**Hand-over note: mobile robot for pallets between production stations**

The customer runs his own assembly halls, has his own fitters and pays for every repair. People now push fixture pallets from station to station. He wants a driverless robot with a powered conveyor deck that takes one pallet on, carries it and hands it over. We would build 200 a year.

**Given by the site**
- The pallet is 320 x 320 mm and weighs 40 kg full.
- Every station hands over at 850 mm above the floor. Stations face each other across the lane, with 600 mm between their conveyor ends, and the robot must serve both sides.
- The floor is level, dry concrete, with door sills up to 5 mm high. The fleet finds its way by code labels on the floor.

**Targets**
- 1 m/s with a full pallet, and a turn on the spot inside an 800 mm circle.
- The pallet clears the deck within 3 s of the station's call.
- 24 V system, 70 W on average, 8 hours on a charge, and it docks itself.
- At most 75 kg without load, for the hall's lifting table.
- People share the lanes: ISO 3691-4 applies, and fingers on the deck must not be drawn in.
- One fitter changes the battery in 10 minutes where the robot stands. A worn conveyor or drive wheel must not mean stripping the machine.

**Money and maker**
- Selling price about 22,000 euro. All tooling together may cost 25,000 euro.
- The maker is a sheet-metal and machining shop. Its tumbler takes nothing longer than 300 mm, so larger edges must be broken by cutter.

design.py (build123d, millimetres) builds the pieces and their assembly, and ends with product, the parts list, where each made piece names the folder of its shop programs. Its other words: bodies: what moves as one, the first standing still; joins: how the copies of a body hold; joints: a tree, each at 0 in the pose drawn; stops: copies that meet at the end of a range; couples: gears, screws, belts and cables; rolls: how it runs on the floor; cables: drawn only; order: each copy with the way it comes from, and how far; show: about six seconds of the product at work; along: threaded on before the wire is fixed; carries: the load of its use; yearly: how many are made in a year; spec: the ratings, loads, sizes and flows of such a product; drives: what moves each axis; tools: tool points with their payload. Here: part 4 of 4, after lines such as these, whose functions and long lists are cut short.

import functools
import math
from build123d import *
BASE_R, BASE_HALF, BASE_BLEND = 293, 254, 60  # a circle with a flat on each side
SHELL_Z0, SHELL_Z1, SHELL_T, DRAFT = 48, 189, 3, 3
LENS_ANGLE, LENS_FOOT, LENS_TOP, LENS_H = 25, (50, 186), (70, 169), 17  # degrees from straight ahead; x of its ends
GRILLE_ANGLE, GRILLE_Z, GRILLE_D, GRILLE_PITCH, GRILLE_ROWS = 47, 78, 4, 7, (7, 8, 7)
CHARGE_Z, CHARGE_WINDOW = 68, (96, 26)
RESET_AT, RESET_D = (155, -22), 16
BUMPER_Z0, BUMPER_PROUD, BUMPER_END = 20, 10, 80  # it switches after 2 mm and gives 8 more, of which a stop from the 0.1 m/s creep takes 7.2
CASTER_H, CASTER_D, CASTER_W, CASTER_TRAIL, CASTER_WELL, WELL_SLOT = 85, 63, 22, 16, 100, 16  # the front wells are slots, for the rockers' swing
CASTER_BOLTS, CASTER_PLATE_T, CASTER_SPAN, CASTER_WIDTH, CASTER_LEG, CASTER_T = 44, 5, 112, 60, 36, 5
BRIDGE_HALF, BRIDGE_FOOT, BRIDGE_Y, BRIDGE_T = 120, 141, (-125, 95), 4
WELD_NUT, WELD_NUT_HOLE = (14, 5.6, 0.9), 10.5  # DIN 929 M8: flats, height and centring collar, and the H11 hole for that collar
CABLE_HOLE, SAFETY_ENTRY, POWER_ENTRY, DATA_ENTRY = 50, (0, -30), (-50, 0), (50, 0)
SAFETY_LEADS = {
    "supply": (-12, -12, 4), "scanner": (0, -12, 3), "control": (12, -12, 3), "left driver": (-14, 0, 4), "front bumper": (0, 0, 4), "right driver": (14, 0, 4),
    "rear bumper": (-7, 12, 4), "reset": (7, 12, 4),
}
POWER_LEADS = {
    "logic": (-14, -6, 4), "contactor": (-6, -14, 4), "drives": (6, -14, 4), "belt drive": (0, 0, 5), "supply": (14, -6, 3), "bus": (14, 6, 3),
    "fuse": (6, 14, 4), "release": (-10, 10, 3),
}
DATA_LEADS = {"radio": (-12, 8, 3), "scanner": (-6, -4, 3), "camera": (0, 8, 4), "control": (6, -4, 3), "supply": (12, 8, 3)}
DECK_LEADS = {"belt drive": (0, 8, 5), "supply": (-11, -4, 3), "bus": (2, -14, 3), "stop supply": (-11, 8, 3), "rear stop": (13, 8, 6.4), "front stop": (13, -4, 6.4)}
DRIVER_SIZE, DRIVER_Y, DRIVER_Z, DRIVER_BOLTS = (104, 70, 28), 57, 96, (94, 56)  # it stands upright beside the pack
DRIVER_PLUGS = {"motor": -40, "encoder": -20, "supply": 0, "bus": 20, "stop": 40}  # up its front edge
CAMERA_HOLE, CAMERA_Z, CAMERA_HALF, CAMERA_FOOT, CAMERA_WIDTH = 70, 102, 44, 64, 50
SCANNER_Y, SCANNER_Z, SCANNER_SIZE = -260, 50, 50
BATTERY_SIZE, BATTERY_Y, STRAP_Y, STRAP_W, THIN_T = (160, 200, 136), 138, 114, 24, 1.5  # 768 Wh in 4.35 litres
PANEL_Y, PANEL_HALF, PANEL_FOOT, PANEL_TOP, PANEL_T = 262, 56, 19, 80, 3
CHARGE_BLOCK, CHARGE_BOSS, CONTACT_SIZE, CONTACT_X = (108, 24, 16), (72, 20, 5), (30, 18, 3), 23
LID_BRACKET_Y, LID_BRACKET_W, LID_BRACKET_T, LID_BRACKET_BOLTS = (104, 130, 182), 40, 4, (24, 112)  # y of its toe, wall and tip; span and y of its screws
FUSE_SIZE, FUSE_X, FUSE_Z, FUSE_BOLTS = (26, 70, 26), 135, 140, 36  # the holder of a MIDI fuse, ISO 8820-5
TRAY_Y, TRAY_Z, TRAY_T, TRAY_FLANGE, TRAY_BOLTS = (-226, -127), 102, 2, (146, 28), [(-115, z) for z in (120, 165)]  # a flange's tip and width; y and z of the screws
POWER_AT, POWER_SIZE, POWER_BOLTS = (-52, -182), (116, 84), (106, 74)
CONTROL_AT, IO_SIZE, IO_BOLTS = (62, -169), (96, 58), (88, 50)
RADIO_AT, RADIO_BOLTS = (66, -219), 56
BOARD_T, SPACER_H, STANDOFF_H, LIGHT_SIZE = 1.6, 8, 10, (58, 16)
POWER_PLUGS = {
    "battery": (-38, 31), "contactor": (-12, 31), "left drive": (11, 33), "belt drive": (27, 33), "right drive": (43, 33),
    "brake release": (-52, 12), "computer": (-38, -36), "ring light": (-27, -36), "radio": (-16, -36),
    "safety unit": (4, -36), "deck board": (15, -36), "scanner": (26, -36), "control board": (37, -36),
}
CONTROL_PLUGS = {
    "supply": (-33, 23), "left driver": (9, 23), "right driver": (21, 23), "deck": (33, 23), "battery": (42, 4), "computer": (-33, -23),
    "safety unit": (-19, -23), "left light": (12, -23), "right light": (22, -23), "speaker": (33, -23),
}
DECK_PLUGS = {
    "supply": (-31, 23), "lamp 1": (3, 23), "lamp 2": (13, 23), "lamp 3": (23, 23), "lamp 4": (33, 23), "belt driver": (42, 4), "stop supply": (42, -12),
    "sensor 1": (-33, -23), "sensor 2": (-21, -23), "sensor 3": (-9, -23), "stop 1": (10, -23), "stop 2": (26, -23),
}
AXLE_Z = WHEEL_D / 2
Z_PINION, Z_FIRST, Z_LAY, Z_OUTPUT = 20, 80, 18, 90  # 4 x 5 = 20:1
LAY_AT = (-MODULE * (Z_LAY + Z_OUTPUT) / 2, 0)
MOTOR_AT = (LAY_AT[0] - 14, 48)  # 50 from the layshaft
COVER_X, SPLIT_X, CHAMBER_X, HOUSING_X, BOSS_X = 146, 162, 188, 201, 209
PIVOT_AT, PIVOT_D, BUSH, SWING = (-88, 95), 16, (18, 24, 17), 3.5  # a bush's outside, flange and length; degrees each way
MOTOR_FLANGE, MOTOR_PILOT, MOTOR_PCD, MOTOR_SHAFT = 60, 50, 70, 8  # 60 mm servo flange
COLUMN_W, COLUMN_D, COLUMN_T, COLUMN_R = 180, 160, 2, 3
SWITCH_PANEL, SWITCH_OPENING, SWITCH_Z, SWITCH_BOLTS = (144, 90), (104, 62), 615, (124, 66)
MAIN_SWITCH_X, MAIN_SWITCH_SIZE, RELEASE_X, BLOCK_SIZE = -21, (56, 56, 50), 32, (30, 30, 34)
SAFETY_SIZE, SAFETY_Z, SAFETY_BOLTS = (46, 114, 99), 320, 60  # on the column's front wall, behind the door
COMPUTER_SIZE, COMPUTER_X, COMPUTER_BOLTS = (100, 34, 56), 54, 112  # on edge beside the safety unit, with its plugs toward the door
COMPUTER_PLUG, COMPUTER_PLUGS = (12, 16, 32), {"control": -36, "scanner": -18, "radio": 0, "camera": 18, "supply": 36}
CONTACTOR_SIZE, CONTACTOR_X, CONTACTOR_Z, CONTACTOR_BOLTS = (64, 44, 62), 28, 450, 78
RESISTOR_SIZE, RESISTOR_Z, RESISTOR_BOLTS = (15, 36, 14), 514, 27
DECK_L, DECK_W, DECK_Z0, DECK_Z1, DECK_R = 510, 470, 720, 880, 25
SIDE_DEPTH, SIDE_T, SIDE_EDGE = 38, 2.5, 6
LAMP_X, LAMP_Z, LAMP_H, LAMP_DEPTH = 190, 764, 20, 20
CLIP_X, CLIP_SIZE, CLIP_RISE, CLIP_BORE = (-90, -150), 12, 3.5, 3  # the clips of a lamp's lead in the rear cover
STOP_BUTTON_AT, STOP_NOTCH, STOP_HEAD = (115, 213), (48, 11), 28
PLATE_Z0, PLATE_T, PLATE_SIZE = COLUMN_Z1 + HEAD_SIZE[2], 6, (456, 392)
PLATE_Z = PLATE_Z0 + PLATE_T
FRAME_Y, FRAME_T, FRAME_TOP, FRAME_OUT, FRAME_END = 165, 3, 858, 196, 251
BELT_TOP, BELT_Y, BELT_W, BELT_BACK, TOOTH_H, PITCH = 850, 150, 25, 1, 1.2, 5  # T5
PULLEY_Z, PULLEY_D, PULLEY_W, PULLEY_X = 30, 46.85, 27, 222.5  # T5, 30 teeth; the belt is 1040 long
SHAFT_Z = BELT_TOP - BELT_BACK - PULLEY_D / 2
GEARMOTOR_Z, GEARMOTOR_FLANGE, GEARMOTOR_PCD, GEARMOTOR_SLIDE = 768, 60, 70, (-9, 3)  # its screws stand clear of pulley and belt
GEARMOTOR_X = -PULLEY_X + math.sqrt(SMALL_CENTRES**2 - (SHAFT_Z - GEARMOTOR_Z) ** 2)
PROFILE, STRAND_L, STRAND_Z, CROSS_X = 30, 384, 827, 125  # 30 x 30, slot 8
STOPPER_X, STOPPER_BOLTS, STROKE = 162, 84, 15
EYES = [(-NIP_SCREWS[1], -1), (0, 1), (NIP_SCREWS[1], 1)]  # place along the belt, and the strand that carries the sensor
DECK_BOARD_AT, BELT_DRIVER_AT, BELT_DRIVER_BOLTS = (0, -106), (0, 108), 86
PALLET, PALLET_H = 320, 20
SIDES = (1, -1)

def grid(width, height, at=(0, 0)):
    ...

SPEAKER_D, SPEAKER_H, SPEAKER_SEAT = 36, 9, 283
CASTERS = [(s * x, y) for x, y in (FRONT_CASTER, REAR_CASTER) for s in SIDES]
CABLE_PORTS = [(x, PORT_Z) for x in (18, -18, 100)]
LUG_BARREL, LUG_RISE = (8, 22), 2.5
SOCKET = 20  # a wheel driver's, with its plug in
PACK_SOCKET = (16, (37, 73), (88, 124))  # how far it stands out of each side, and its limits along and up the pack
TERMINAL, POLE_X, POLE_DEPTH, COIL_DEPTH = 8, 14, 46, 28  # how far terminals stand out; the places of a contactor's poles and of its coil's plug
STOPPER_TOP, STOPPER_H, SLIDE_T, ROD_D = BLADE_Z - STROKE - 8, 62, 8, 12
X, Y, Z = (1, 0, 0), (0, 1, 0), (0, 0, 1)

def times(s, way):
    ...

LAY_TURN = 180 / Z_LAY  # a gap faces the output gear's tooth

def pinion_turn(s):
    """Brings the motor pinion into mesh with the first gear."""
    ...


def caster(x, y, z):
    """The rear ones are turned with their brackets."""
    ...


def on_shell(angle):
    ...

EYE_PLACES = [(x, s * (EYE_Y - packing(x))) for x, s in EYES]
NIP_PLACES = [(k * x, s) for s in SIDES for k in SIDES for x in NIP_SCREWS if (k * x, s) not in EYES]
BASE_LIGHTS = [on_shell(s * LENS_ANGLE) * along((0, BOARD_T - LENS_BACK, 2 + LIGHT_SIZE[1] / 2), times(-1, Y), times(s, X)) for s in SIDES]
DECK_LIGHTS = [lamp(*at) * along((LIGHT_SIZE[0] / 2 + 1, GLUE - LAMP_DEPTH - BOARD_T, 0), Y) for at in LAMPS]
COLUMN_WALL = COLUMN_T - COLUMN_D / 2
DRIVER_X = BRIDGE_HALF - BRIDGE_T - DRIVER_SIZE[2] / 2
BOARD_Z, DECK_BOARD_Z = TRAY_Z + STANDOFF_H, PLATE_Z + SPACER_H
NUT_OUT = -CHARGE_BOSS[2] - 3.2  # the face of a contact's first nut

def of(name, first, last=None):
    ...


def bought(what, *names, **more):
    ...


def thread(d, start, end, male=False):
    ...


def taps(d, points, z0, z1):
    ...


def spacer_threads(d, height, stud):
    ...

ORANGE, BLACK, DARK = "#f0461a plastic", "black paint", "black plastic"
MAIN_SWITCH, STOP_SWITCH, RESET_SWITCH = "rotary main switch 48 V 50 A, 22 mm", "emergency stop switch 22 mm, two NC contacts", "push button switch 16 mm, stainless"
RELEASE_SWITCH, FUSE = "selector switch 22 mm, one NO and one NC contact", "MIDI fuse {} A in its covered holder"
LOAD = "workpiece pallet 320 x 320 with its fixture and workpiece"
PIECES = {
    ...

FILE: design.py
    **bought(RELEASE_SWITCH, "Release switch", finish=DARK, grams=30),
    **bought(STOP_SWITCH, "Stop button", finish="#d01818 plastic", grams=20),
    **bought(STOP_SWITCH, "Stop switch", finish=DARK, grams=35),
    **bought(RESET_SWITCH, "Reset button", material="stainless steel", finish="stainless steel", grams=10),
    **bought(RESET_SWITCH, "Reset switch", finish=DARK, grams=6),
    **bought(LOAD, "Pallet", material="PA6", finish=DARK, grams=950, prop=True),
    **bought(LOAD, "Pallet plate", material="aluminium", finish="#e4e4e4 paint", grams=715, prop=True),
    **bought(LOAD, "Pallet nest", material="acetal", finish=DARK, grams=170, prop=True),
    **bought(LOAD, "Workpiece", material="aluminium", finish="#2c3f9e paint", grams=280, prop=True),
    **bought("parallel key DIN 6885 A 6 x 6 x 12", "Output key", material="steel", finish="steel"),
    **bought("parallel key DIN 6885 A 6 x 6 x 22", "Wheel key", material="steel", finish="steel"),
    **bought("parallel key DIN 6885 A 5 x 5 x 20", "Pulley key", material="steel", finish="steel"),
    **bought("parallel key DIN 6885 A 4 x 4 x 16", "Motor pulley key", material="steel", finish="steel"),
    **bought("parallel key DIN 6885 A 4 x 4 x 8", "Layshaft key", material="steel", finish="steel"),
    **bought("parallel key DIN 6885 A 3 x 3 x 16", "Pinion key", material="steel", finish="steel"),
    **bought("circlip DIN 472 26 x 1.2", "Idler circlip", material="spring steel", finish="blackened steel", flexible=True),
    **bought("circlip DIN 471 10 x 1", "Axle circlip", material="spring steel", finish="blackened steel", flexible=True),
    **bought("weld nut DIN 929 M8", "Weld nut", material="steel", finish=BLACK, threads=taps(8, [(0, 0)], -WELD_NUT[2], WELD_NUT[1])),
    **bought("weld stud ISO 13918 PT M4 x 10", "Weld stud", material="steel", finish="steel", threads=[thread(4, (0, 0, 1), (0, 0, 10), True)]),
    **bought("T-slot nut M5 for slot 8", "Rail nut", "Strip nut", "Stopper nut", "Sensor bracket nut", "Guard nut", "Nip guard nut", material="steel", finish="zinc steel",
             threads=taps(5, [(0, 0)], -0.7, -6.2)),
    **bought("hexagon spacer M3 x 8, male-female", "Board spacer", material="brass", finish="brass", threads=spacer_threads(3, SPACER_H, 5)),
    **bought("STANDOFF M3x10", "Tray standoff"),
    **bought("thick washer DIN 7349 5.3 x 15 x 2", "Axle washer", material="steel", finish="zinc steel"),
    **bought("washer DIN 440 5.5 x 18 x 2", "Guide washer", material="steel", finish="zinc steel"),
    **bought("washer DIN 440 6.6 x 22 x 2", "Pivot washer", material="steel", finish="zinc steel"),
    **bought("insulated crimp terminal M4 for 4 mm2", "Cable lug", material="copper", finish="yellow plastic", grams=2),
    **bought("NYLON M8", "Plug washer"),
    **bought("ISO7089 M5", "Tension washer", "Bridge washer", "Gearmotor washer"),
    **bought("ISO7089 M8", "Head washer"),
    **bought("CLINCH M4", "Clinch nut", "Panel nut", "Beam nut"),
    **bought("CLINCH M5", "Frame nut", "Guide nut", "Lid nut"),
    **bought("STUD M4x10", "Radio stud"),
    **bought("STUD M5x12", "Bearing stud"),
    **bought("STUD M5x25", "Tension stud"),
    **bought("INSERT M5x8", "Boss insert"),
    **bought("ISO4032 M4", "Contact nut", "Radio nut", "Unit nut"),
    **bought("ISO4032 M5", "Bearing block nut", "Tension nut"),
    # the grooved half bites into its hole and the plain half locates; the grooves are not drawn
    **bought("half-grooved dowel pin ISO 8745 4 x 8", "Camera dowel", material="steel", finish="steel"),
    **bought("half-grooved dowel pin ISO 8745 5 x 12", "Shell pin", material="steel", finish="steel"),
    **bought("half-grooved dowel pin ISO 8745 5 x 20", "Case dowel", material="steel", finish="steel"),
    **bought("half-grooved dowel pin ISO 8745 6 x 10", "Column dowel", material="steel", finish="steel"),
    **bought("ISO4026 M4x5", "Pinion screw"),
    **bought("ISO4026 M4x6", "Pulley screw"),
    **bought("ISO4762 M4x6", "Bracket screw"),
    **bought("ISO4762 M4x8", "Fuse screw"),
    **bought("ISO4762 M4x16", "Charge block screw"),
    **bought("ISO4762 M4x20", "Case screw"),
    **bought("ISO4762 M5x8", "Floor screw"),
    **bought("ISO4762 M5x10", "Rail screw", "Stopper screw", "Bridge screw", "Lid bracket screw"),
    **bought("ISO4762 M5x12", "Axle screw", "Gearmotor screw", "Guide screw"),
    **bought("ISO4762 M5x20", "Motor screw"),
    **bought("ISO4762 M6x16", "Arm screw", "Pivot screw"),
    **bought("ISO4762 M8x16", "Head screw"),
    **bought("ISO4762 M8x50", "Cross bolt"),
    **bought("ISO7380 M3x6", "Board screw"),
    **bought("ISO7380 M3x8", "Camera screw", "Scanner screw"),
    **bought("ISO7380 M4x8", "Unit screw", "Door screw", "Beam screw", "End cover screw", finish="blackened steel"),
    **bought("ISO7380 M4x10", "Driver screw", "Blade screw"),
    **bought("ISO7380 M5x8", "Guard screw", "Nip guard screw", "Tray screw"),
    **bought("ISO7380 M5x10", "Caster screw", "Sensor bracket screw"),
    **bought("ISO7380 M5x16", "Lid screw", "Boss screw", "Guide post screw", finish="blackened steel"),
    **bought("ISO7380 M5x20", "Jack screw", finish="blackened steel"),
    **bought("ISO7380 M8x12", "Grease plug"),
    **bought("ISO7380 M8x20", "Foot screw", finish="blackened steel"),
    **bought("ISO10642 M4x30", "Contact screw", material="brass", finish="brass"),
    **bought("ISO10642 M5x12", "Strip screw", "Frame screw"),
    **bought("ISO10642 M5x25", "Guide cap screw"),
    **bought("ISO10642 M5x30", "Cover screw"),
    **bought("ISO10642 M8x25", "Hub screw"),
}

BODIES, JOINS, JOINTS, STOPS, COUPLES, DRIVES, ORDER = {"frame": []}, [], [], [], [], [], []
ABOVE, BELOW, RIGHT, LEFT, BEHIND, FRONT = Z, times(-1, Z), X, times(-1, X), Y, times(-1, Y)


def join(kind, copies, other):
    JOINS.extend([copy, other, kind] for copy in ([copies] if isinstance(copies, str) else copies))


def hinge(name, on, copies, at, axis, **more):
    BODIES[name] = copies
    JOINTS.append({"name": name, "type": "hinge", "on": on, "moves": name, "at": list(at), "axis": list(axis), **more})


def put(copies, way=None, travel=40, **more):
    copies = [copies] if isinstance(copies, str) else copies
    return {"put": copies, **({"from": list(way), "travel": travel} if way else {}), **more}


def group(name, *steps):
    return {"group": name, "steps": list(steps)}


def outward(angle):
    return math.sin(math.radians(angle)), -math.cos(math.radians(angle)), 0


def nth(n):
    """The n-th copy of each piece named, or its n-th set of so many."""
    return lambda *names, each=1: [copy for name in names for copy in of(name, each * (n - 1) + 1, each * n)]


HANDS = [(1, 1, "right", "Right"), (2, -1, "left", "Left")]


def caster_hinges(n, on):
    one, (x, y) = nth(n), CASTERS[n - 1]
    hinge(f"caster {n} swivel", on, one("Caster fork"), (x, y, CASTER_H - 12), Z)
    hinge(f"caster {n} wheel", f"caster {n} swivel", one("Caster wheel"), (x, y + CASTER_TRAIL, CASTER_D / 2), X)


def caster_steps(n):
    one, steps = nth(n), []
    for copy, bolt in zip(one("Caster screw", each=4), grid(CASTER_BOLTS, CASTER_BOLTS)):
        at = caster(*CASTERS[n - 1], 0).position
        at = (caster(*CASTERS[n - 1], 0) * Pos(*bolt)).position - at
        aside = math.copysign(16, at.X)  # at the rear one screw goes round the wheel, which a fitter swivels out of his way
        steps.append(put(copy, path=[[0, 0, -11], [aside, 0, -11], [aside, 0, -90]]) if at.Y > 0 and abs(at.X) < CASTER_W / 2 else put(copy, BELOW, 90))
    return [put(one("Caster plate", "Caster fork", "Caster wheel"), BELOW, 90), *steps]


# ---------------------------------------------------------------- chassis: MIG fillet welds, powder coated as one
join("weld", of("Caster bracket", 1, 2) + of("Bumper rail", 1, 2), "Base plate-1")
join("weld", of("Weld nut", 1, 8), "Bridge-1")  # projection welded
join("press", of("Column dowel", 1, 2), "Bridge-1")
join("press", of("Camera dowel", 1, 2) + of("Shell pin", 1, 4), "Base plate-1")
join("press", of("Tray standoff", 1, 8) + of("Radio stud", 1, 2) + of("Lid nut", 1, 2), "Electronics tray-1")
join("press", of("Panel nut", 1, 2), "Service panel-1")
for n in (1, 2):  # soldered, so that the current's path doesn't rely on the acetal block staying tight
    join("solder", f"Contact screw-{n}", f"Charge contact-{n}")
    ORDER.append(group(f"contact {n}", put(f"Charge contact-{n}"), put(f"Contact screw-{n}", BEHIND)))
    caster_hinges(n + 2, "frame")
ORDER += [
    put("Base plate-1"),
    put(of("Caster bracket", 1, 2), ABOVE),
    put(of("Bumper rail", 1, 2), ABOVE),
    *caster_steps(3),
    *caster_steps(4),
    put(of("Shell pin", 1, 4) + of("Guide post", 1, 2), ABOVE),
    put(of("Guide post screw", 1, 2), BELOW),
    put(of("Pitch buffer", 1, 2), ABOVE, 70),
    put(of("Camera dowel", 1, 2), ABOVE),
    group("camera", put("Camera bracket-1"), put("Camera-1", ABOVE), put(of("Camera screw", 1, 4), BELOW),
          put("Ring light-1", BELOW, 80), put(of("Camera screw", 5, 6), ABOVE, 60)),
    put("@camera", ABOVE, 160),
    group("scanner", put("Scanner bracket-1"), put("Scanner-1", FRONT), put(of("Scanner screw", 1, 2), BEHIND)),
    put("@scanner", ABOVE, 160),
    put(of("Bracket screw", 1, 6), ABOVE),
    group("electronics", put("Electronics tray-1"), put(of("Tray standoff", 1, 8) + of("Radio stud", 1, 2) + of("Lid nut", 1, 2), BELOW),
          put(["Power board-1", "Control board-1", "Radio-1"], ABOVE, 90), put(of("Board screw", 1, 8) + of("Radio nut", 1, 2), ABOVE, 90)),
    group("service panel", put("Service panel-1"), put(of("Panel nut", 1, 2), FRONT),
          group("charge block", put("Charge block-1"), put("@contact 1", BEHIND), put("@contact 2", BEHIND),
                put(of("Contact nut", 1, 2), FRONT), put(of("Cable lug", 1, 2), FRONT), put(of("Contact nut", 3, 4), FRONT)),
          put("@charge block", BEHIND), put(of("Charge block screw", 1, 2), BEHIND)),
    group("battery tray", put("Battery tray-1"), put("Tray pad-1", FRONT), put("Tray pad-2", BEHIND)),
    put("@battery tray", ABOVE, 160),
]
join("glue", "Battery pad-1", "Battery strap-1")
join("glue", of("Tray pad", 1, 2), "Battery tray-1")

# ---------------------------------------------------------------- drive modules
# The faces of housing and cover get liquid gasket, and each case 60 g of NLGI 00 gear grease through its plug
for n, s, hand, Hand in HANDS:
    one, out, inside = nth(n), times(s, X), times(-s, X)
    housing, cover, arm, wheel = f"{Hand} gear housing-1", f"{Hand} gear cover-1", f"{hand} arm", f"{hand} wheel"
    outboard, inboard = nth(2 * n - 1), nth(2 * n)
    where = lambda at: (s * SPLIT_X, at[0], AXLE_Z + at[1])
    radial = lambda turn: (0, s * math.cos(math.radians(turn)), math.sin(math.radians(turn)))
    hinge(arm, "frame", [housing, cover, *one("Wheel motor", "Wheel brake", "Wheel encoder", "Lip seal", "Grease plug", "Plug washer", "Caster arm", "Caster plate"),
                         *one("Case screw", each=6), *one("Motor screw", "Arm screw", "Caster screw", each=4),
                         *one("Case dowel", "Pivot bush", "Wheel bearing outer", "Layshaft bearing outer", each=2)],
          where(PIVOT_AT), X, range=[-SWING, SWING], holds_by="load")
    hinge(wheel, arm, one("Wheel shaft", "Output gear", "Output key", "Seal sleeve", "Wheel key", "Wheel", "Tyre", "Hub cap", "Hub screw") + one("Wheel bearing inner", each=2), where((0, 0)), X)
    hinge(f"{hand} layshaft", arm, one("Layshaft", "First gear", "Layshaft key") + one("Layshaft bearing inner", each=2), where(LAY_AT), X)
    hinge(f"{hand} rotor", arm, one("Wheel rotor", "Motor pinion", "Pinion key", "Pinion screw"), where(MOTOR_AT), X)
    caster_hinges(n, arm)
    COUPLES += [
        {"follows": f"{hand} layshaft", "drive": wheel, "ratio": -Z_OUTPUT / Z_LAY, "between": one("Layshaft", "Output gear")},
        {"follows": f"{hand} rotor", "drive": f"{hand} layshaft", "ratio": -Z_FIRST / Z_PINION, "between": one("Motor pinion", "First gear")},
    ]
    # 0.48 N m x 20 x 0.9, and three times that at the peak; 3000 rpm / 20
    DRIVES.append({"joint": wheel, "by": one("Wheel motor", "Wheel rotor"), "rated": 8.6, "peak": 25, "speed": 900, "brake": True})
    STOPS += [{"joint": arm, "at": -SWING, "between": [housing, f"Guide post-{n}"]}, {"joint": arm, "at": SWING, "between": [housing, f"Buffer-{n}"]}]
    join("press", one("Lip seal") + one("Pivot bush", "Case dowel", each=2), housing)
    join("press", one("Wheel bearing inner", each=2) + one("Output gear"), f"Wheel shaft-{n}")
    join("press", one("Layshaft bearing inner", each=2) + one("First gear"), f"Layshaft-{n}")
    join("press", one("Buffer", "Pitch buffer"), f"Guide post-{n}")
    join("overmould", f"Tyre-{n}", f"Wheel-{n}")
    bearings = lambda name: [put(which(f"{name} bearing inner", f"{name} bearing outer"), way, 60) for which, way in ((outboard, out), (inboard, inside))]
    ORDER += [
        # a sleeve presses each bearing on by its inner ring; the two shafts then slide into the housing together, in mesh
        group(f"{hand} wheel shaft", put(one("Wheel shaft")), put(one("Output key"), radial(0)), put(one("Output gear"), out, 80), *bearings("Wheel")),
        group(f"{hand} layshaft", put(one("Layshaft")), put(one("Layshaft key"), radial(LAY_TURN)), put(one("First gear"), inside), *bearings("Layshaft")),
        group(f"{hand} gears", put(f"@{hand} wheel shaft"), put(f"@{hand} layshaft", FRONT, 60)),
        group(f"{hand} motor", put(one("Wheel motor", "Wheel rotor", "Wheel brake", "Wheel encoder")), put(one("Pinion key"), radial(pinion_turn(s)), 10),
              put(one("Motor pinion"), out), put(one("Pinion screw"), radial(pinion_turn(s) + 180))),
        group(f"{hand} wheel", put(one("Wheel")), put(one("Tyre"), in_place="poured")),
        group(f"{hand} caster", put(one("Caster arm")), *caster_steps(n)),
        group(
            f"{hand} drive", put(housing), put(outboard("Pivot bush"), out), put(inboard("Pivot bush"), inside), put(one("Case dowel", each=2), inside),
            put(f"@{hand} gears", inside, 100), put(cover, inside), put(one("Case screw", each=6), inside),
            put(f"@{hand} motor", inside), put(one("Motor screw", each=4), inside, 150),
            put(one("Seal sleeve"), out, 50), put(one("Lip seal"), out, 50), put(one("Wheel key"), radial(0), 20),
            put(f"@{hand} wheel", out, 50), put(one("Hub cap"), out), put(one("Hub screw"), out),
            put(one("Plug washer"), ABOVE), put(one("Grease plug"), ABOVE), put(f"@{hand} caster", ABOVE, 100), put(one("Arm screw", each=4), ABOVE),
        ),
        group(f"{hand} fuse", put(one("Lid bracket")), put(("Main fuse-1", "Charge fuse-1")[n - 1], BEHIND, 70), put(one("Fuse screw", each=2), BEHIND)),
    ]

# ---------------------------------------------------------------- bridge, skin and column
join("glue", "Bumper-1", "Bumper rail-1")
join("glue", "Bumper-2", "Bumper rail-2")
join("glue", ["Right base lens-1", "Left base lens-1", *of("Shell block", 1, 2), "Sensor bezel-1", "Speaker holder-1"], "Front shell-1")
join("glue", of("Shell block", 3, 4), "Rear shell-1")
join("glue", "Speaker-1", "Speaker holder-1")
join("weld", ["Column foot-1", "Column back-1", "Column head-1"], "Column front-1")  # MIG; the two long seams are ground flush
join("weld", ["Column foot-1", "Column head-1"], "Column back-1")
join("weld", of("Weld stud", 1, 10), "Column front-1")  # by capacitor discharge, which leaves the outside unmarked
join("press", of("Clinch nut", 1, 10), "Column back-1")  # every clinch nut and stud is staked in by a press, before coating
for n, s, hand, Hand in HANDS:
    join("glue", f"Light board-{n}", f"{Hand} base lens-1")  # every light board sits on tape that peels off
    ORDER.append(group(f"{hand} light", put(f"{Hand} base lens-1"), put(f"Light board-{n}", times(-1, outward(s * LENS_ANGLE)))))
ORDER += [
    group("bridge", put("Bridge-1"), put(of("Weld nut", 1, 8), BELOW), put(of("Column dowel", 1, 2), ABOVE), put(["Bridge grommet-1", "Signal grommet-1", "Data grommet-1"], ABOVE),
          put("Wheel driver-1", LEFT), put("Wheel driver-2", RIGHT), put(of("Driver screw", 1, 4), RIGHT), put(of("Driver screw", 5, 8), LEFT)),
    group("running gear", put("@bridge"), put("Pivot axle-1", RIGHT, 330), put("Pivot spacer-1", RIGHT, 90), put("Pivot spacer-2", LEFT, 90),
          put("@right drive", RIGHT, 190), put("@left drive", LEFT, 190),
          *[put(f"{name}-{n}", times(s, X)) for name in ("Pivot washer", "Pivot screw") for n, s, _, _ in HANDS]),
    put("@running gear", ABOVE, 200),
    put(of("Bridge washer", 1, 8), ABOVE),
    put(of("Bridge screw", 1, 8), ABOVE),
    put(of("Buffer", 1, 2), ABOVE),
    put(of("Guide washer", 1, 2), ABOVE),
    put(of("Guide screw", 1, 2), ABOVE),
    put("@electronics", ABOVE, 120),
    put(of("Tray screw", 1, 2), RIGHT),
    put(of("Tray screw", 3, 4), LEFT),
    put("@right fuse", ABOVE, 160),
    put("@left fuse", ABOVE, 160),
    put(of("Lid bracket screw", 1, 4), ABOVE, 160),
    put("Bumper-1", FRONT, 60),
    put("Bumper-2", BEHIND, 60),
    group("column front", put("Column front-1"), put(of("Weld stud", 1, 10), BEHIND, 90)),
    group("column", put("Column back-1"), put(of("Clinch nut", 1, 10), FRONT), put("@column front", FRONT), put("Column foot-1", BELOW), put("Column head-1", ABOVE)),
    put("@column", ABOVE),
    put(of("Foot screw", 1, 8), ABOVE),
    put(["Safety unit-1", *of("Contactor", 1, 2), "Precharge resistor-1"], BEHIND, 170),
    put("Computer-1", path=[[0, 15, 0], [-10, 15, 0], [-10, 170, 0]]),
    put(of("Unit nut", 1, 10), BEHIND, 170),
    group("switches", put("Switch panel-1"), put(["Main switch knob-1", "Release knob-1"], BEHIND), put(["Main switch-1", "Release switch-1"], FRONT)),
    put("@switches", BEHIND, 60),
    put(of("Door screw", 7, 10), BEHIND),
]
# These go in last, and come out first: two screws free a lid and its shell, and four more the strap, the service panel and with them the pack.
past_column = lambda copies, side, lift: put(copies, path=[[0, 0, lift], [0, 200 * side, lift]])
CLOSING = [
    put("Battery-1", path=[[0, 0, 16.5], [0, 60, 0], [0, 0, 160], [0, 200, 0]]),
    group("strap", put("Battery strap-1"), put("Battery pad-1", BELOW)),
    past_column("@strap", 1, 170),
    put("@service panel", ABOVE, 160),
    put(of("Floor screw", 1, 4), ABOVE, 170),
    group("front shell", put("Front shell-1"), put("Shell block-1", LEFT), put("Shell block-2", RIGHT),
          put("@right light", BEHIND), put("@left light", BEHIND), put("Sensor bezel-1", BEHIND),
          put("Speaker holder-1", times(-1, outward(-GRILLE_ANGLE))), put("Speaker-1", times(-1, outward(-GRILLE_ANGLE)))),
    group("rear shell", put("Rear shell-1"), put("Shell block-3", LEFT), put("Shell block-4", RIGHT)),
    past_column("@front shell", -1, 180),
    past_column("@rear shell", 1, 180),
    group("lid", put("Lid-1"), put("Reset button-1", ABOVE), put("Reset switch-1", BELOW)),
    past_column("@lid", -1, 30),
    past_column("Rear lid-1", 1, 30),
    put(of("Lid screw", 1, 4), ABOVE),
]

# ---------------------------------------------------------------- deck
hinge("conveyor", "frame", ["Conveyor shaft-1", *nth(1)("Motor pulley", "Motor pulley key", "Pulley screw"), *nth(1)("Drive pulley", "Pulley key", "Shaft bearing inner", each=2)], (-PULLEY_X, 0, SHAFT_Z), Y)
hinge("gearmotor", "frame", ["Gearmotor shaft-1", *nth(2)("Motor pulley", "Motor pulley key", "Pulley screw")], (GEARMOTOR_X, FRAME_Y, GEARMOTOR_Z), Y)
hinge("shaft tube", "frame", ["Shaft tube-1", *of("Tube bush", 1, 2)], (-PULLEY_X, 0, SHAFT_Z), Y)
join("press", of("Tube bush", 1, 2), "Shaft tube-1")
COUPLES.append({"follows": "gearmotor", "drive": "conveyor", "between": ["Motor pulley-2", "Motor pulley-1"], "belt": "Motor belt-1"})
# 0.19 N m x 30 x 0.8 at 3 A, and the driver's 5 A at the peak; 3000 rpm / 30, which is 0.25 m/s at the belts
DRIVES.append({"joint": "conveyor", "by": ["Belt gearmotor-1", "Gearmotor shaft-1"], "rated": 4.6, "peak": 7.5, "speed": 600, "brake": False})
BENCH, FRAMES, GUARDS, COVERS, ENDS = [], [], [], [], []

for (n, s, hand, _), side in zip(HANDS, ("rear", "front")):
    one, out, inside, end = nth(n), times(s, Y), times(-s, Y), times(s, X)
    outer, inner = nth(2 * n - 1), nth(2 * n)
    eyes = [k for k, (_, strand) in enumerate(EYES, 1) if strand == s]
    slot = [(x, f"{name}-{k}") for name, places in (("Sensor bracket nut", EYES), ("Nip guard nut", NIP_PLACES)) for k, (x, strand) in enumerate(places, 1) if strand == s]
    motor = [put(["Belt gearmotor-1", "Gearmotor shaft-1"], FRONT, 50), put("Gearmotor washer-1", BEHIND), put("Gearmotor screw-1", BEHIND)] if s > 0 else []
    hinge(f"{side} idler", "frame", one("Idler", "Idler circlip") + one("Idler bearing outer", each=2), (PULLEY_X, s * BELT_Y, SHAFT_Z), Y)
    COUPLES.append({"follows": f"{side} idler", "drive": "conveyor", "between": one("Idler", "Drive pulley"), "belt": f"Belt-{n}"})
    BODIES[f"{hand} stop"] = one("Stopper slide", "Stop blade", "Stop pad", "Stop face") + one("Blade screw", each=2)
    JOINTS.append({"name": f"{hand} stop", "type": "slide", "on": "frame", "moves": f"{hand} stop", "at": [s * STOPPER_X, 0, STOPPER_TOP], "axis": list(Z), "range": [-STROKE, 0]})
    STOPS += [{"joint": f"{hand} stop", "at": at, "between": one("Stopper slide", "Stopper")} for at in (-STROKE, 0)]
    DRIVES.append({"joint": f"{hand} stop", "by": one("Stopper", "Stopper slide"), "rated": 100, "peak": 150, "speed": 50, "brake": False})
    join("press", one("Idler bearing outer", each=2), f"Idler-{n}")
    join("press", one("Shaft bearing outer"), f"Bearing block-{n}")
    join("press", one("Shaft bearing inner"), "Conveyor shaft-1")
    join("glue", one("Stop blade", "Stop face"), f"Stop pad-{n}")
    join("press", one("Frame nut", each=4) + one("Guide nut", "Beam nut", "Bearing stud", "Tension stud", each=2), f"Side frame-{n}")
    join("glue", one("Button collar"), f"Side frame-{n}")
    join("glue", one("Cover boss", each=4) + one("Deck lens", each=2), f"Side cover-{n}")
    lamps, bosses, clips = [], [], []
    if s > 0:
        join("glue", of("Cable clip", 1, 2), f"Side cover-{n}")
        clips = [put(of("Cable clip", 1, 2), inside)]
    for k in range(4 * n - 3, 4 * n + 1):
        join("press", f"Boss insert-{k}", f"Cover boss-{k}")  # it is melted in
        bosses += [group(f"boss {k}", put(f"Cover boss-{k}"), put(f"Boss insert-{k}", BELOW if k < 4 * n - 1 else ABOVE)), put(f"@boss {k}", inside)]
    for k in (2 * n - 1, 2 * n):
        join("glue", f"Light board-{k + 2}", f"Deck lens-{k}")
        lamps += [group(f"lamp {k}", put(f"Deck lens-{k}"), put(f"Light board-{k + 2}", inside)), put(f"@lamp {k}", out)]
    BENCH += [
        group(f"{hand} cross member", put(one("Cross member")), *[put(copy, way, 150) for name in ("Guard nut", "Stopper nut") for copy, way in zip(one(name, each=2), (BEHIND, FRONT))],
              put(one("Stopper", "Stopper slide"), end), put(one("Stopper screw", each=2), end), put(one("Stop blade"), ABOVE), put(one("Blade screw", each=2), ABOVE),
              put(one("Stop pad"), times(-s, X)), put(one("Stop face"), times(-s, X))),
        group(f"{side} strand", put(one("Strand rail")), put(one("Rail nut"), RIGHT, 220), *[put(copy, way, 220) for copy, way in zip(one("Strip nut", each=3), (RIGHT, RIGHT, LEFT))],
              *[put(copy, RIGHT if x > 0 else LEFT, 220) for x, copy in sorted(slot, key=lambda nut_at: abs(nut_at[0]))],
              put(one("Wear strip"), ABOVE), put(one("Strip screw", each=3), ABOVE)),
        group(f"{side} idler", put(one("Idler")), *[put(which("Idler bearing inner", "Idler bearing outer"), inside) for which in (outer, inner)],
              put(one("Idler circlip"), inside), put(one("Idler axle"), out, 50), put(one("Axle circlip"), inside)),
        group(f"{side} frame", put(one("Side frame")), put(one("Frame nut", each=4), ABOVE), put(one("Guide nut", each=2), BELOW),
              *[put(copy, way) for copy, way in zip(one("Beam nut", each=2), (LEFT, RIGHT))], put(one("Bearing stud", "Tension stud", each=2), inside),
              put(one("Port grommet", each=3), out), *motor),
        group(f"{side} bearing", put(one("Bearing block")), put(one("Shaft bearing inner", "Shaft bearing outer"), inside)),
    ]
    FRAMES += [
        put(f"@{side} idler", ABOVE, 80),
        put(one("Belt"), in_place="wound"),
        put(f"@{side} frame", out, 170),
        put(one("Cross bolt", each=2), out, 60),
        put(one("Rail screw"), out),
        put(f"@{side} bearing", out, 50),
        put(one("Bearing block nut", each=2), out),
        put(one("Tension block"), out),
        put(one("Axle washer") + one("Tension washer", each=2), out),
        put(one("Axle screw") + one("Tension nut", each=2), out),
        put(one("Button collar"), ABOVE),
        put(one("Stop button"), ABOVE),
        put(one("Stop switch"), BELOW),
    ]
    GUARDS += [
        put(one("Nip guard", "Left nip guard"), ABOVE, 70),
        put(one("Nip guard screw", each=3), inside),
        *[put([f"{name}-{k + skip}" for k in eyes], way, 60) for name, skip, way in
          (("Sensor bracket", 0, inside), ("Sensor bracket screw", 0, inside), ("Sensor nut", 0, ABOVE), ("Pallet sensor", 0, ABOVE), ("Sensor nut", 3, BELOW))],
    ]
    ENDS += [
        put(one("End cover"), end, 130),
        put(one("End cover screw", each=6), BELOW),
        put(one("Guide liner"), ABOVE),
        put(one("Guide cap"), ABOVE),
        put(one("Guide cap screw", each=2), ABOVE),
    ]
    COVERS += [  # four screws, all from outside, free a cover and with it the belts' adjustments
        group(f"{side} cover", put(one("Side cover")), *bosses, *lamps, *clips),
        put(f"@{side} cover", out, 80),
        put(one("Boss screw", each=2), BELOW),
        put(one("Cover screw", each=2), ABOVE),
    ]
ORDER += [
    *BENCH,
    group("shaft tube", put("Shaft tube-1"), put("Tube bush-1", BEHIND), put("Tube bush-2", FRONT)),
    group("conveyor shaft", put("Conveyor shaft-1"), put("@shaft tube", FRONT, 320), put(of("Pulley key", 1, 2), RIGHT), put("Drive pulley-1", BEHIND, 80), put("Drive pulley-2", FRONT, 60)),
    group("deck plate", put("Deck plate-1"), put("Deck grommet-1", ABOVE), put(of("Board spacer", 1, 4), ABOVE), put("Deck board-1", ABOVE), put(of("Board screw", 9, 12), ABOVE),
          put("Belt driver-1", ABOVE), put(of("Unit screw", 1, 2), ABOVE)),
    group(
        "deck", put("@rear strand"), put("@right cross member", FRONT), put("@left cross member", FRONT), put("@front strand", FRONT), put("@conveyor shaft", LEFT, 60), *FRAMES, *GUARDS,
        put(of("Motor pulley key", 1, 2), RIGHT, 10), put(of("Motor pulley", 1, 2), BEHIND), put(of("Pulley screw", 1, 2), RIGHT, 15), put("Motor belt-1", in_place="wound"),
        put(of("Gearmotor washer", 2, 4), BEHIND), put(of("Gearmotor screw", 2, 4), BEHIND),  # the motor is slid along its slots, and tightened with the belt on
        put("End beam-1", RIGHT), put("End beam-2", LEFT), put(of("Beam screw", 1, 2) + of("Jack screw", 1, 2), RIGHT), put(of("Beam screw", 3, 4), LEFT),
        put("@deck plate", BELOW, 60), put(of("Frame screw", 1, 8), BELOW),
    ),
    put("@deck", ABOVE),
    put(of("Head washer", 1, 4), ABOVE, 150),
    put(of("Head screw", 1, 4), ABOVE, 150),
    *ENDS,
    *COVERS,
    put("Deck guard-1", ABOVE),
    put(of("Guard screw", 1, 4), ABOVE),
    put("Column door-1", BEHIND),
    put(of("Door screw", 1, 6), BEHIND),
    *CLOSING,
    put(["Pallet-1", "Pallet plate-1", "Pallet nest-1", "Workpiece-1"], ABOVE, 60),
]

TRANSFER, OFF_DECK = 150, (DECK_L + PALLET) / 2
BODIES["pallet"] = ["Pallet-1", "Pallet plate-1", "Pallet nest-1", "Workpiece-1"]
JOINTS.append({"name": "pallet", "type": "slide", "on": "frame", "moves": "pallet", "at": [0, 0, BELT_TOP], "axis": list(X), "range": [-OFF_DECK, OFF_DECK],
               "after": {"right stop": -STROKE, "left stop": -STROKE}, "comes_out": True})
BELT_TURN = 360 * TRANSFER / (PULLEY_Z * PITCH)

# ---------------------------------------------------------------- electrics
# Rails
#   pack, 25.6 V (20 to 29.2), 40 A: battery > main fuse > main switch > power board.
#   charge, 20 A: contacts > 30 A fuse > the pack's charge socket, which its board keeps dead until the dock answers.
#   drives, pack voltage, 18 A rated: power board > two contactors in series > a 20 A fuse for each wheel driver, and 5 A for the belt driver.
#     The resistor across the second contactor charges the drivers' capacitors for 0.5 s before that one closes.
#   logic, pack voltage, 7.5 A fuse; it stays on when the contactors drop. On the power board it feeds
#     24 V regulated, 2.5 A: safety unit with the contactors' coils, scanner, control board, deck board;
#     12 V, 3 A: computer, ring light, radio. The camera takes 12 V from the computer;
#     brake release, 1.1 A resetting fuse: the release switch.
#   SAFE24, 1.3 A: the deck board's 24 V, through the safety unit's relay > both stops and the belt driver's enable.
# Drives
#   wheel motors, 7.5 A rated and 22 A peak, with their brakes, 24 V 0.25 A: each wheel driver's motor and brake outputs, by the motor lead.
#   wheel encoders and Hall sensors: each wheel driver's feedback input, by the encoder lead. The drivers hang on the control board's CAN bus.
#     They hold their current to 5.5 N m at the wheel, which gives 1.35 m/s2 with 40 kg aboard. A forward creep over a sill, 5 high at most, gets the rated 8.6:
#     loaded it takes 8 N m and a grip of 0.5. The robot starts at 0.6 m/s2 and stops at 1.2. It creeps at 0.1 m/s, and backs only so, into its dock.
#     The spring brakes alone give 1.4 m/s2 loaded and 2.1 empty. A caster lifts, against the pitch buffers, at 2.3 m/s2 of braking loaded and 4.5 empty,
#     at 1.9 and 2.3 of starting, and at a push of 90 N on the empty deck; 140 N tip the empty robot.
#   belt motor, 3 A, with its Hall sensors: the belt driver, by one lead; the deck board gives it speed and direction.
#   stops, 0.63 A: deck board outputs STOP1 and STOP2; their end sensors return in the same leads to UP1 and UP2. Without power they spring up.
# Stop circuit, in two channels, wired past the computer and the boards' controllers
#   stop buttons (a pair of cores for each of their two contacts), bumpers, the scanner's field and fault outputs, the reset button and the contactors' mirror contacts: the safety unit.
#   The control board asks it for the drives by READY, which sources 24 V.
#   It drops SAFE24 and the wheel drivers' SS1 inputs at once, by their own leads: the belts stop, the stops rise, and the drivers run down their ramp.
#   After 1.2 s it drops STO and both contactors, and the brakes close. A contactor that has stuck bars the reset.
#   The release switch feeds the drivers' brake release inputs through the safety unit's terminals and the same leads, so that a stopped robot can be pushed;
#   its NC contact bars the drives meanwhile. It works from the pack's reserve, after the computer has shut down at 24 V.
# Sensors and signals
#   pallet sensors: deck board inputs EYE1 to EYE3. Camera, scanner and radio: the computer, which talks to the control board by a serial lead.
#   The scanner sees 100 degrees through its window; at a start and in a turn the robot creeps until it has passed the floor that the scanner didn't see.
#   Speaker and base lights: control board. Corner lamps: deck board. There is no fan.
# Plugs on the power and control boards: XT60 and XT30 for pack and drives, JST XH for 24 V (two pins) and the bus (three), VH for 12 V,
#   XA for the brake release (two) and the safety unit's signals (three), PH for the speaker (two) and the serial lead (three).
# The harness's plugs and ties are not drawn
CABLES = []


def bent(corners, radius):
    """Straight runs through the corners with a bend at each: the ends of the runs, each with its direction and a way across it."""
    points = [Vector(p) for p in corners]
    ways = [(b - a).normalized() for a, b in zip(points, points[1:])]
    side = Plane(points[0], z_dir=ways[0]).x_dir
    ends = [(points[0], ways[0], side)]
    for p, a, b in zip(points[1:], ways, ways[1:]):
        run = radius * math.tan(math.radians(a.get_angle(b)) / 2)
        ends.append((p - a * run, a, side))
        side = side.rotate(Axis((0, 0, 0), a.cross(b)), a.get_angle(b))
        ends.append((p + b * run, b, side))
    return ends + [(points[-1], ways[-1], side)]


def cable(d, colour, through):
    CABLES.append({"d": d, "finish": f"{colour} rubber", "through": [[body, list(at), list(way)] for body, at, way in through]})


def lead(d, *corners, colour="black"):
    cable(d, colour, [("frame", at, way) for at, way, _ in bent(corners, 3.2 * d)])


def twin(*corners, colour, d=1.8):
    """Two leads side by side, to a switch or the speaker."""
    gap = d / 2 + 0.1
    for s, shade in ((1, colour), (-1, "black")):
        cable(d, shade, [("frame", at + side * s * gap, way) for at, way, side in bent(corners, 3.2 * d + gap)])


PACK_X, PACK_Y = (BATTERY_SIZE[0] + PACK_SOCKET[0]) / 2, [BATTERY_Y + y for y in PACK_SOCKET[1]]
FUSE_Y, FUSE_HALF = LID_BRACKET_Y[1] + FUSE_SIZE[2] / 2, FUSE_SIZE[1] / 2
DRIVER_FRONT, COMPUTER_FRONT = DRIVER_Y - DRIVER_SIZE[1] / 2 - SOCKET, COLUMN_WALL + COMPUTER_SIZE[2] + COMPUTER_PLUG[2]
POLE_Z, COIL_Z = [CONTACTOR_Z + s * (CONTACTOR_SIZE[0] / 2 + TERMINAL) for s in SIDES]
EYE_END = BELT_TOP - 59
# Where each lead ends, and the way in which it leaves
ENDS_AT = {
    "pack load": ((PACK_X, PACK_Y[0], FUSE_Z), FRONT),
    "pack bus": ((PACK_X, PACK_Y[1], FUSE_Z), BEHIND),
    "pack charge plus": ((-PACK_X, PACK_Y[0], FUSE_Z), FRONT),
    "pack charge minus": ((-PACK_X, PACK_Y[1], FUSE_Z), BEHIND),
    "main switch": ((MAIN_SWITCH_X, COLUMN_D / 2 - 38, SWITCH_Z - MAIN_SWITCH_SIZE[1] / 2), BELOW),
    "release switch": ((RELEASE_X, COLUMN_D / 2 - 26, SWITCH_Z - BLOCK_SIZE[1] / 2), BELOW),
    "safety foot": ((*SAFETY_ENTRY, SAFETY_Z - SAFETY_SIZE[1] / 2 - TERMINAL), BELOW),
    "safety top": ((0, 0, SAFETY_Z + SAFETY_SIZE[1] / 2 + TERMINAL), ABOVE),
    "resistor": ((CONTACTOR_X, COLUMN_WALL + RESISTOR_SIZE[2], RESISTOR_Z), BEHIND),
    **{f"computer: {name}": ((COMPUTER_X, COMPUTER_FRONT, SAFETY_Z + z), BEHIND) for name, z in COMPUTER_PLUGS.items()},
    "radio": ((RADIO_AT[0], RADIO_AT[1] - 18, TRAY_Z + TRAY_T + 8), FRONT),
    "scanner left": ((-SCANNER_SIZE / 2, SCANNER_Y, SCANNER_Z + 10), LEFT),
    "scanner right": ((SCANNER_SIZE / 2, SCANNER_Y + 14, SCANNER_Z + 10), RIGHT),
    "camera": ((0, -19, CAMERA_Z + 23), FRONT),
    "ring light": ((0, -32, CAMERA_Z - 7), FRONT),
    "front bumper": ((40, -282, SHELL_Z0 - 0.5), ABOVE),
    "rear bumper": ((104, 265, SHELL_Z0 - 0.5), ABOVE),
    "reset button": ((RESET_AT[0], RESET_AT[1] + 10, SHELL_Z1 - 10), BEHIND),
    "speaker": ((on_shell(-GRILLE_ANGLE) * Pos(0, SPEAKER_H - SPEAKER_SEAT, GRILLE_Z - SHELL_Z0)).position, times(-1, outward(-GRILLE_ANGLE))),
    "belt driver": ((BELT_DRIVER_AT[0], BELT_DRIVER_AT[1] - 28, PLATE_Z + 16), FRONT),
    "gearmotor": ((GEARMOTOR_X + 28.5, 58, GEARMOTOR_Z), RIGHT),
    **{f"sensor {n}": ((*at, EYE_END), BELOW) for n, at in enumerate(EYE_PLACES, 1)},
}
for board_name, at, z, places in (("power", POWER_AT, BOARD_Z, POWER_PLUGS), ("control", CONTROL_AT, BOARD_Z, CONTROL_PLUGS), ("deck", DECK_BOARD_AT, DECK_BOARD_Z, DECK_PLUGS)):
    ENDS_AT |= {f"{board_name}: {name}": ((at[0] + x, at[1] + y, z + BOARD_T + 6), ABOVE) for name, (x, y) in places.items()}
for n, place in enumerate(BASE_LIGHTS + DECK_LIGHTS, 1):
    ENDS_AT[f"light {n}"] = ((place * Pos(-4, 0, -2.8)).position, -Plane(place).x_dir)
for (n, s, hand, _), side, fuse in zip(HANDS, ("rear", "front"), ("main fuse", "charge fuse")):
    ENDS_AT |= {
        f"{fuse} in": ((s * (FUSE_X - FUSE_HALF), FUSE_Y, FUSE_Z), times(-s, X)),
        f"{fuse} out": ((s * (FUSE_X + FUSE_HALF), FUSE_Y, FUSE_Z), times(s, X)),
        f"{hand} lug": ((s * CONTACT_X, PANEL_Y + NUT_OUT - LUG_RISE, CHARGE_Z + LUG_BARREL[1]), ABOVE),
        f"{hand} poles": ((s * CONTACTOR_X, COLUMN_WALL + POLE_DEPTH + 3, POLE_Z), ABOVE),
        f"{hand} coil": ((s * CONTACTOR_X + POLE_X, COLUMN_WALL + COIL_DEPTH, COIL_Z), BELOW),
        f"{hand} stopper": ((s * (CROSS_X + PROFILE / 2 + 18), -35, STOPPER_TOP - STOPPER_H + 10), FRONT),
        f"{side} stop switch": ((-s * STOP_BUTTON_AT[0], s * (STOP_BUTTON_AT[1] + 8), FRAME_TOP - FRAME_T - BLOCK_SIZE[2]), BELOW),
        **{f"{hand} driver: {name}": ((s * DRIVER_X, DRIVER_FRONT, DRIVER_Z + z), FRONT) for name, z in DRIVER_PLUGS.items()},
    }
# The middle of each lead's hole in a grommet, and the way through it
GROMMETS = {f"{grommet}: {name}": ((at[0] + x, at[1] + y, z), ABOVE) for grommet, at, z, leads in (
    ("power", POWER_ENTRY, SHELL_Z1 - BRIDGE_T / 2, POWER_LEADS), ("signal", SAFETY_ENTRY, SHELL_Z1 - BRIDGE_T / 2, SAFETY_LEADS),
    ("data", DATA_ENTRY, SHELL_Z1 - BRIDGE_T / 2, DATA_LEADS), ("deck", (0, 0), PLATE_Z0 + PLATE_T / 2, DECK_LEADS),
) for name, (x, y, _) in leads.items()}
for s, side in zip(SIDES, ("rear", "front")):
    GROMMETS |= {f"{side} port {n}": ((s * x, s * (FRAME_Y + FRAME_T / 2), z), times(s, Y)) for n, (x, z) in enumerate(CABLE_PORTS, 1)}


def terminal(name, *aside):
    """aside is the lead's place in a plug, or on a row of terminals."""
    return Vector(ENDS_AT[name][0]) + Vector(aside or (0, 0))


def leave(name, run, *aside):
    """A lead's first two corners."""
    return [terminal(name, *aside) + Vector(ENDS_AT[name][1]) * k for k in (0, run)]


def reach(name, run, *aside):
    return leave(name, run, *aside)[::-1]


def via(name, before, after):
    """The corners on either side of a grommet."""
    at, way = GROMMETS[name]
    return [Vector(at) + Vector(way) * k for k in (-before, after)]


def through_clips(port, before):
    """Out through a port to the rear cover's wall, and along it in the clips, clear of the motor's pulley and belt."""
    inner, y = via(port, before, 0)[0], DECK_W / 2 - SIDE_T - CLIP_RISE
    return [inner, (inner.X, y, LAMP_Z), (CLIP_X[-1] - CLIP_SIZE, y, LAMP_Z)]


def to_safety_unit(name, before):
    """Straight up through the signal grommet."""
    return [via(f"signal: {name}", before, 0)[0], terminal("safety foot", *SAFETY_LEADS[name][:2])]


def from_safety_unit(name, after):
    """Straight up through the deck's grommet."""
    return [terminal("safety top", *DECK_LEADS[name][:2]), via(f"deck: {name}", 0, after)[1]]


# pack, charging and contactors: single leads of 4 mm2
lead(4, *leave("pack load", 32), terminal("main fuse in"), colour="red")
lead(4, *leave("main fuse out", 11), (188, 127, 154), (112, 100, 163), (82, 31, 156), *via("power: fuse", 17, 8), *reach("main switch", 11, 10, 0), colour="red")
lead(4, *leave("power: battery", 20, 3.6, 0), (-23, -90, 157), *via("power: logic", 16, 8), *reach("main switch", 3, -10, 0), colour="red")
lead(4, *leave("pack load", 10, 0, 0, -14), (85, 24, 177), (63, -4, 171), (12, -59, 170), (3, -88, 157), (-17, -122, 162), *reach("power: battery", 23, -3.6, 0))
lead(4, *leave("power: contactor", 21, -3.6, 0), (0, -67, 153), *via("power: contactor", 17, 209), (-55, -4, 496), *reach("left poles", 27, -14, 0), colour="red")
lead(4, *leave("left poles", 15, 14, 0), *reach("right poles", 15, -14, 0), colour="red")
lead(4, *leave("power: contactor", 22, 3.6, 0), (7, -63, 149), *via("power: drives", 24, 28), (-11, 57, 395), *reach("right poles", 40, 14, 0), colour="red")
lead(2, *leave("right poles", 24, -14, -13), terminal("resistor", -14, 0), colour="red")
lead(2, *leave("right poles", 24, 14, -13), terminal("resistor", 14, 0), colour="red")
lead(4, *leave("pack charge plus", 32), terminal("charge fuse in"), colour="red")
lead(4, *leave("charge fuse out", 36), (-85, 242, 109), *reach("left lug", 14), colour="red")
lead(4, *leave("pack charge minus", 29), *reach("right lug", 11))

# drives: two cores of 2.5 mm2 to each wheel driver, and of 1 mm2 to the belt driver
lead(6, *leave("power: right drive", 68), (61, -98, 72), *reach("right driver: supply", 6))
lead(6, *leave("power: left drive", 73), (11, -78, 76), *reach("left driver: supply", 14))
for _, s, hand, _ in HANDS:  # motor with brake, and encoder, in free bows that follow the rocker
    under, socket_of = AXLE_Z + MOTOR_AT[1] - MOTOR_FLANGE / 2, lambda name: ("frame", terminal(f"{hand} driver: {name}"), BEHIND)
    cable(8, "orange", [(f"{hand} arm", (s * DRIVER_X, MOTOR_AT[0], under), BELOW), socket_of("motor")])
    cable(4, "green", [(f"{hand} arm", (s * 27, MOTOR_AT[0], under + 4), BELOW), ("frame", (s * 64, -52, 66), times(s, X)), socket_of("encoder")])
lead(5, *leave("power: belt drive", 25), (-4, -90, 157), *via("power: belt drive", 31, 38), (-27, -3, 492), *via("deck: belt drive", 10, 23),
     *reach("belt driver", 7))
lead(6, *leave("belt driver", 22, -22, 0), *reach("gearmotor", 5), colour="orange")
lead(3, *leave("deck: belt driver", 14), (46, -92, 763), *reach("belt driver", 3, 22, 0), colour="grey")

# the safety circuit
lead(4, *leave("power: safety unit", 12), *to_safety_unit("supply", 21))
lead(4, *leave("right driver: stop", 12), *to_safety_unit("right driver", 14), colour="yellow")
lead(4, *leave("left driver: stop", 13), *to_safety_unit("left driver", 14), colour="yellow")
lead(3, *leave("control: safety unit", 9), *to_safety_unit("control", 17), colour="yellow")
lead(3, *leave("scanner right", 24), *to_safety_unit("scanner", 61), colour="yellow")
twin(*leave("front bumper", 10), (58, -225, 150), *to_safety_unit("front bumper", 26), colour="yellow")
twin(*leave("rear bumper", 25), (87, 38, 178), *to_safety_unit("rear bumper", 21), colour="yellow")
twin(*leave("reset button", 22), (118, 111, 173), (85, 35, 166), *to_safety_unit("reset", 12), colour="yellow")
twin(*from_safety_unit("rear stop", 16), *via("rear port 1", 51, 16), *reach("rear stop switch", 11), colour="yellow", d=3)
twin(*from_safety_unit("front stop", 17), *via("front port 1", 21, 16), *reach("front stop switch", 11), colour="yellow", d=3)
lead(3, *from_safety_unit("stop supply", 20), (42, -94, 764), *reach("deck: stop supply", 20), colour="yellow")
lead(3, terminal("safety top", -14, -50), terminal("left coil"), colour="yellow")
lead(3, *leave("safety top", 12, 14, -50), *reach("right coil", 13), colour="yellow")
lead(3, *leave("power: brake release", 22), (-49, -124, 140), (-17, -77, 156), *via("power: release", 34, 10), (-19, 43, 425), *reach("release switch", 10, -6, 0))
twin(*leave("safety top", 14, 0, -4), (0, 9, 505), *reach("release switch", 4, 6, 0), colour="yellow")

# logic supplies
lead(3, *leave("power: control board", 13), *reach("control: supply", 17))
lead(3, *leave("power: deck board", 15), (2, -59, 141), *via("power: supply", 15, 78), *via("deck: supply", 45, 16), *reach("deck: supply", 13, -2.5, 0))
lead(3, *leave("power: computer", 10), (-70, -176, 135), *via("data: supply", 24, 6), *reach("computer: supply", 29))
lead(3, *leave("power: scanner", 16), (-38, -234, 127), *reach("scanner left", 11, 0, 14))
lead(3, *leave("power: ring light", 13), (-19, -130, 126), *reach("ring light", 16))
lead(3, *leave("power: radio", 22), *reach("radio", 20, -10, 0))

# CAN bus and data
lead(3, *leave("control: right driver", 34), (86, -78, 66), *reach("right driver: bus", 7), colour="purple")
lead(3, *leave("control: left driver", 16), (-60, -68, 72), *reach("left driver: bus", 8), colour="purple")
lead(3, *leave("control: battery", 23), (71, -68, 65), (93, 30, 162), (96, 206, 171), *reach("pack bus", 24), colour="purple")
lead(3, *leave("control: deck", 9), (26, -96, 149), *via("power: bus", 13, 12), (-41, 18, 314), *via("deck: bus", 44, 14), *reach("deck: supply", 14, 2.5, 0),
     colour="purple")
lead(3, *leave("control: computer", 11), (4, -51, 137), *via("data: control", 11, 20), (66, 29, 280), *reach("computer: control", 6), colour="grey")
lead(4, *leave("camera", 27), (45, -2, 163), *via("data: camera", 10, 8), *reach("computer: camera", 17), colour="blue")
lead(3, *leave("scanner left", 31), (24, -42, 92), *via("data: scanner", 8, 13), (64, 21, 282), *reach("computer: scanner", 11), colour="blue")
lead(3, *leave("radio", 16, 10, 0), (43, -234, 142), (-9, 25, 152), *via("data: radio", 11, 98), *reach("computer: radio", 17), colour="blue")

# speaker, lights, pallet sensors and stops
twin(*leave("control: speaker", 10), (-124, -251, 121), *reach("speaker", 8), colour="grey")
lead(3, *leave("control: right light", 3), (82, -189, 153), (94, -224, 121), *reach("light 1", 12), colour="grey")
lead(3, *leave("control: left light", 11), (20, -220, 133), *reach("light 2", 6), colour="grey")
lead(3, *leave("deck: lamp 1", 18), *via("front port 3", 13, 15), *reach("light 5", 4), colour="grey")
lead(3, *leave("deck: lamp 2", 21), *through_clips("rear port 2", 8), *reach("light 4", 34), colour="grey")
lead(3, *leave("deck: lamp 3", 21), *via("rear port 3", 9, 15), *reach("light 3", 4), colour="grey")
lead(3, *leave("deck: lamp 4", 21), *via("front port 2", 8, 15), *reach("light 6", 41), colour="grey")
lead(3, *leave("deck: sensor 1", 22), *reach("sensor 1", 11), colour="grey")
lead(3, *leave("deck: sensor 2", 30), *reach("sensor 2", 17), colour="grey")
lead(3, *leave("deck: sensor 3", 18), *reach("sensor 3", 12), colour="grey")
lead(4, *leave("deck: stop 1", 25), *reach("left stopper", 10))
lead(4, *leave("deck: stop 2", 19), *reach("right stopper", 10))

product = {
    "name": "Line-side mobile robot with conveyor deck",
    "yearly": 200,
    "pieces": PIECES,
    "bodies": BODIES,
    "joins": JOINS,
    "joints": JOINTS,
    "stops": STOPS,
    "couples": COUPLES,
    "drives": DRIVES,
    "tools": [{"on": "Pallet plate-1", "at": [0, 0, BELT_TOP + PALLET_H], "payload_kg": 40}],
    "rolls": {"along": list(FRONT), "wheels": [["right wheel", "Tyre-1"], ["left wheel", "Tyre-2"], *[[f"caster {n} wheel", f"Caster wheel-{n}"] for n in range(1, 5)]]},
    "cables": CABLES,
    "order": ORDER,
    "carries": [{"on": ["Pallet plate-1"], "newtons": 400}],
    "show": [
        {"move": {"roll": 350}, "seconds": 1.7},
        {"light": True, "seconds": 0.2},
        {"move": {"right stop": -STROKE, "left stop": -STROKE}, "seconds": 0.4},
        {"move": {"conveyor": BELT_TURN, "pallet": TRANSFER}, "seconds": 1.0},
        {"move": {"conveyor": 0, "pallet": 0}, "seconds": 1.0},
        {"move": {"right stop": 0, "left stop": 0}, "seconds": 0.4},
        {"move": {"roll": 700}, "seconds": 1.7},
    ],
    "spec": {"size": [2 * (BASE_HALF + BUMPER_PROUD), 2 * (BASE_R + BUMPER_PROUD), None], "grams": 62000, "volts": 24, "watts": 70, "run_hours": 8},
}
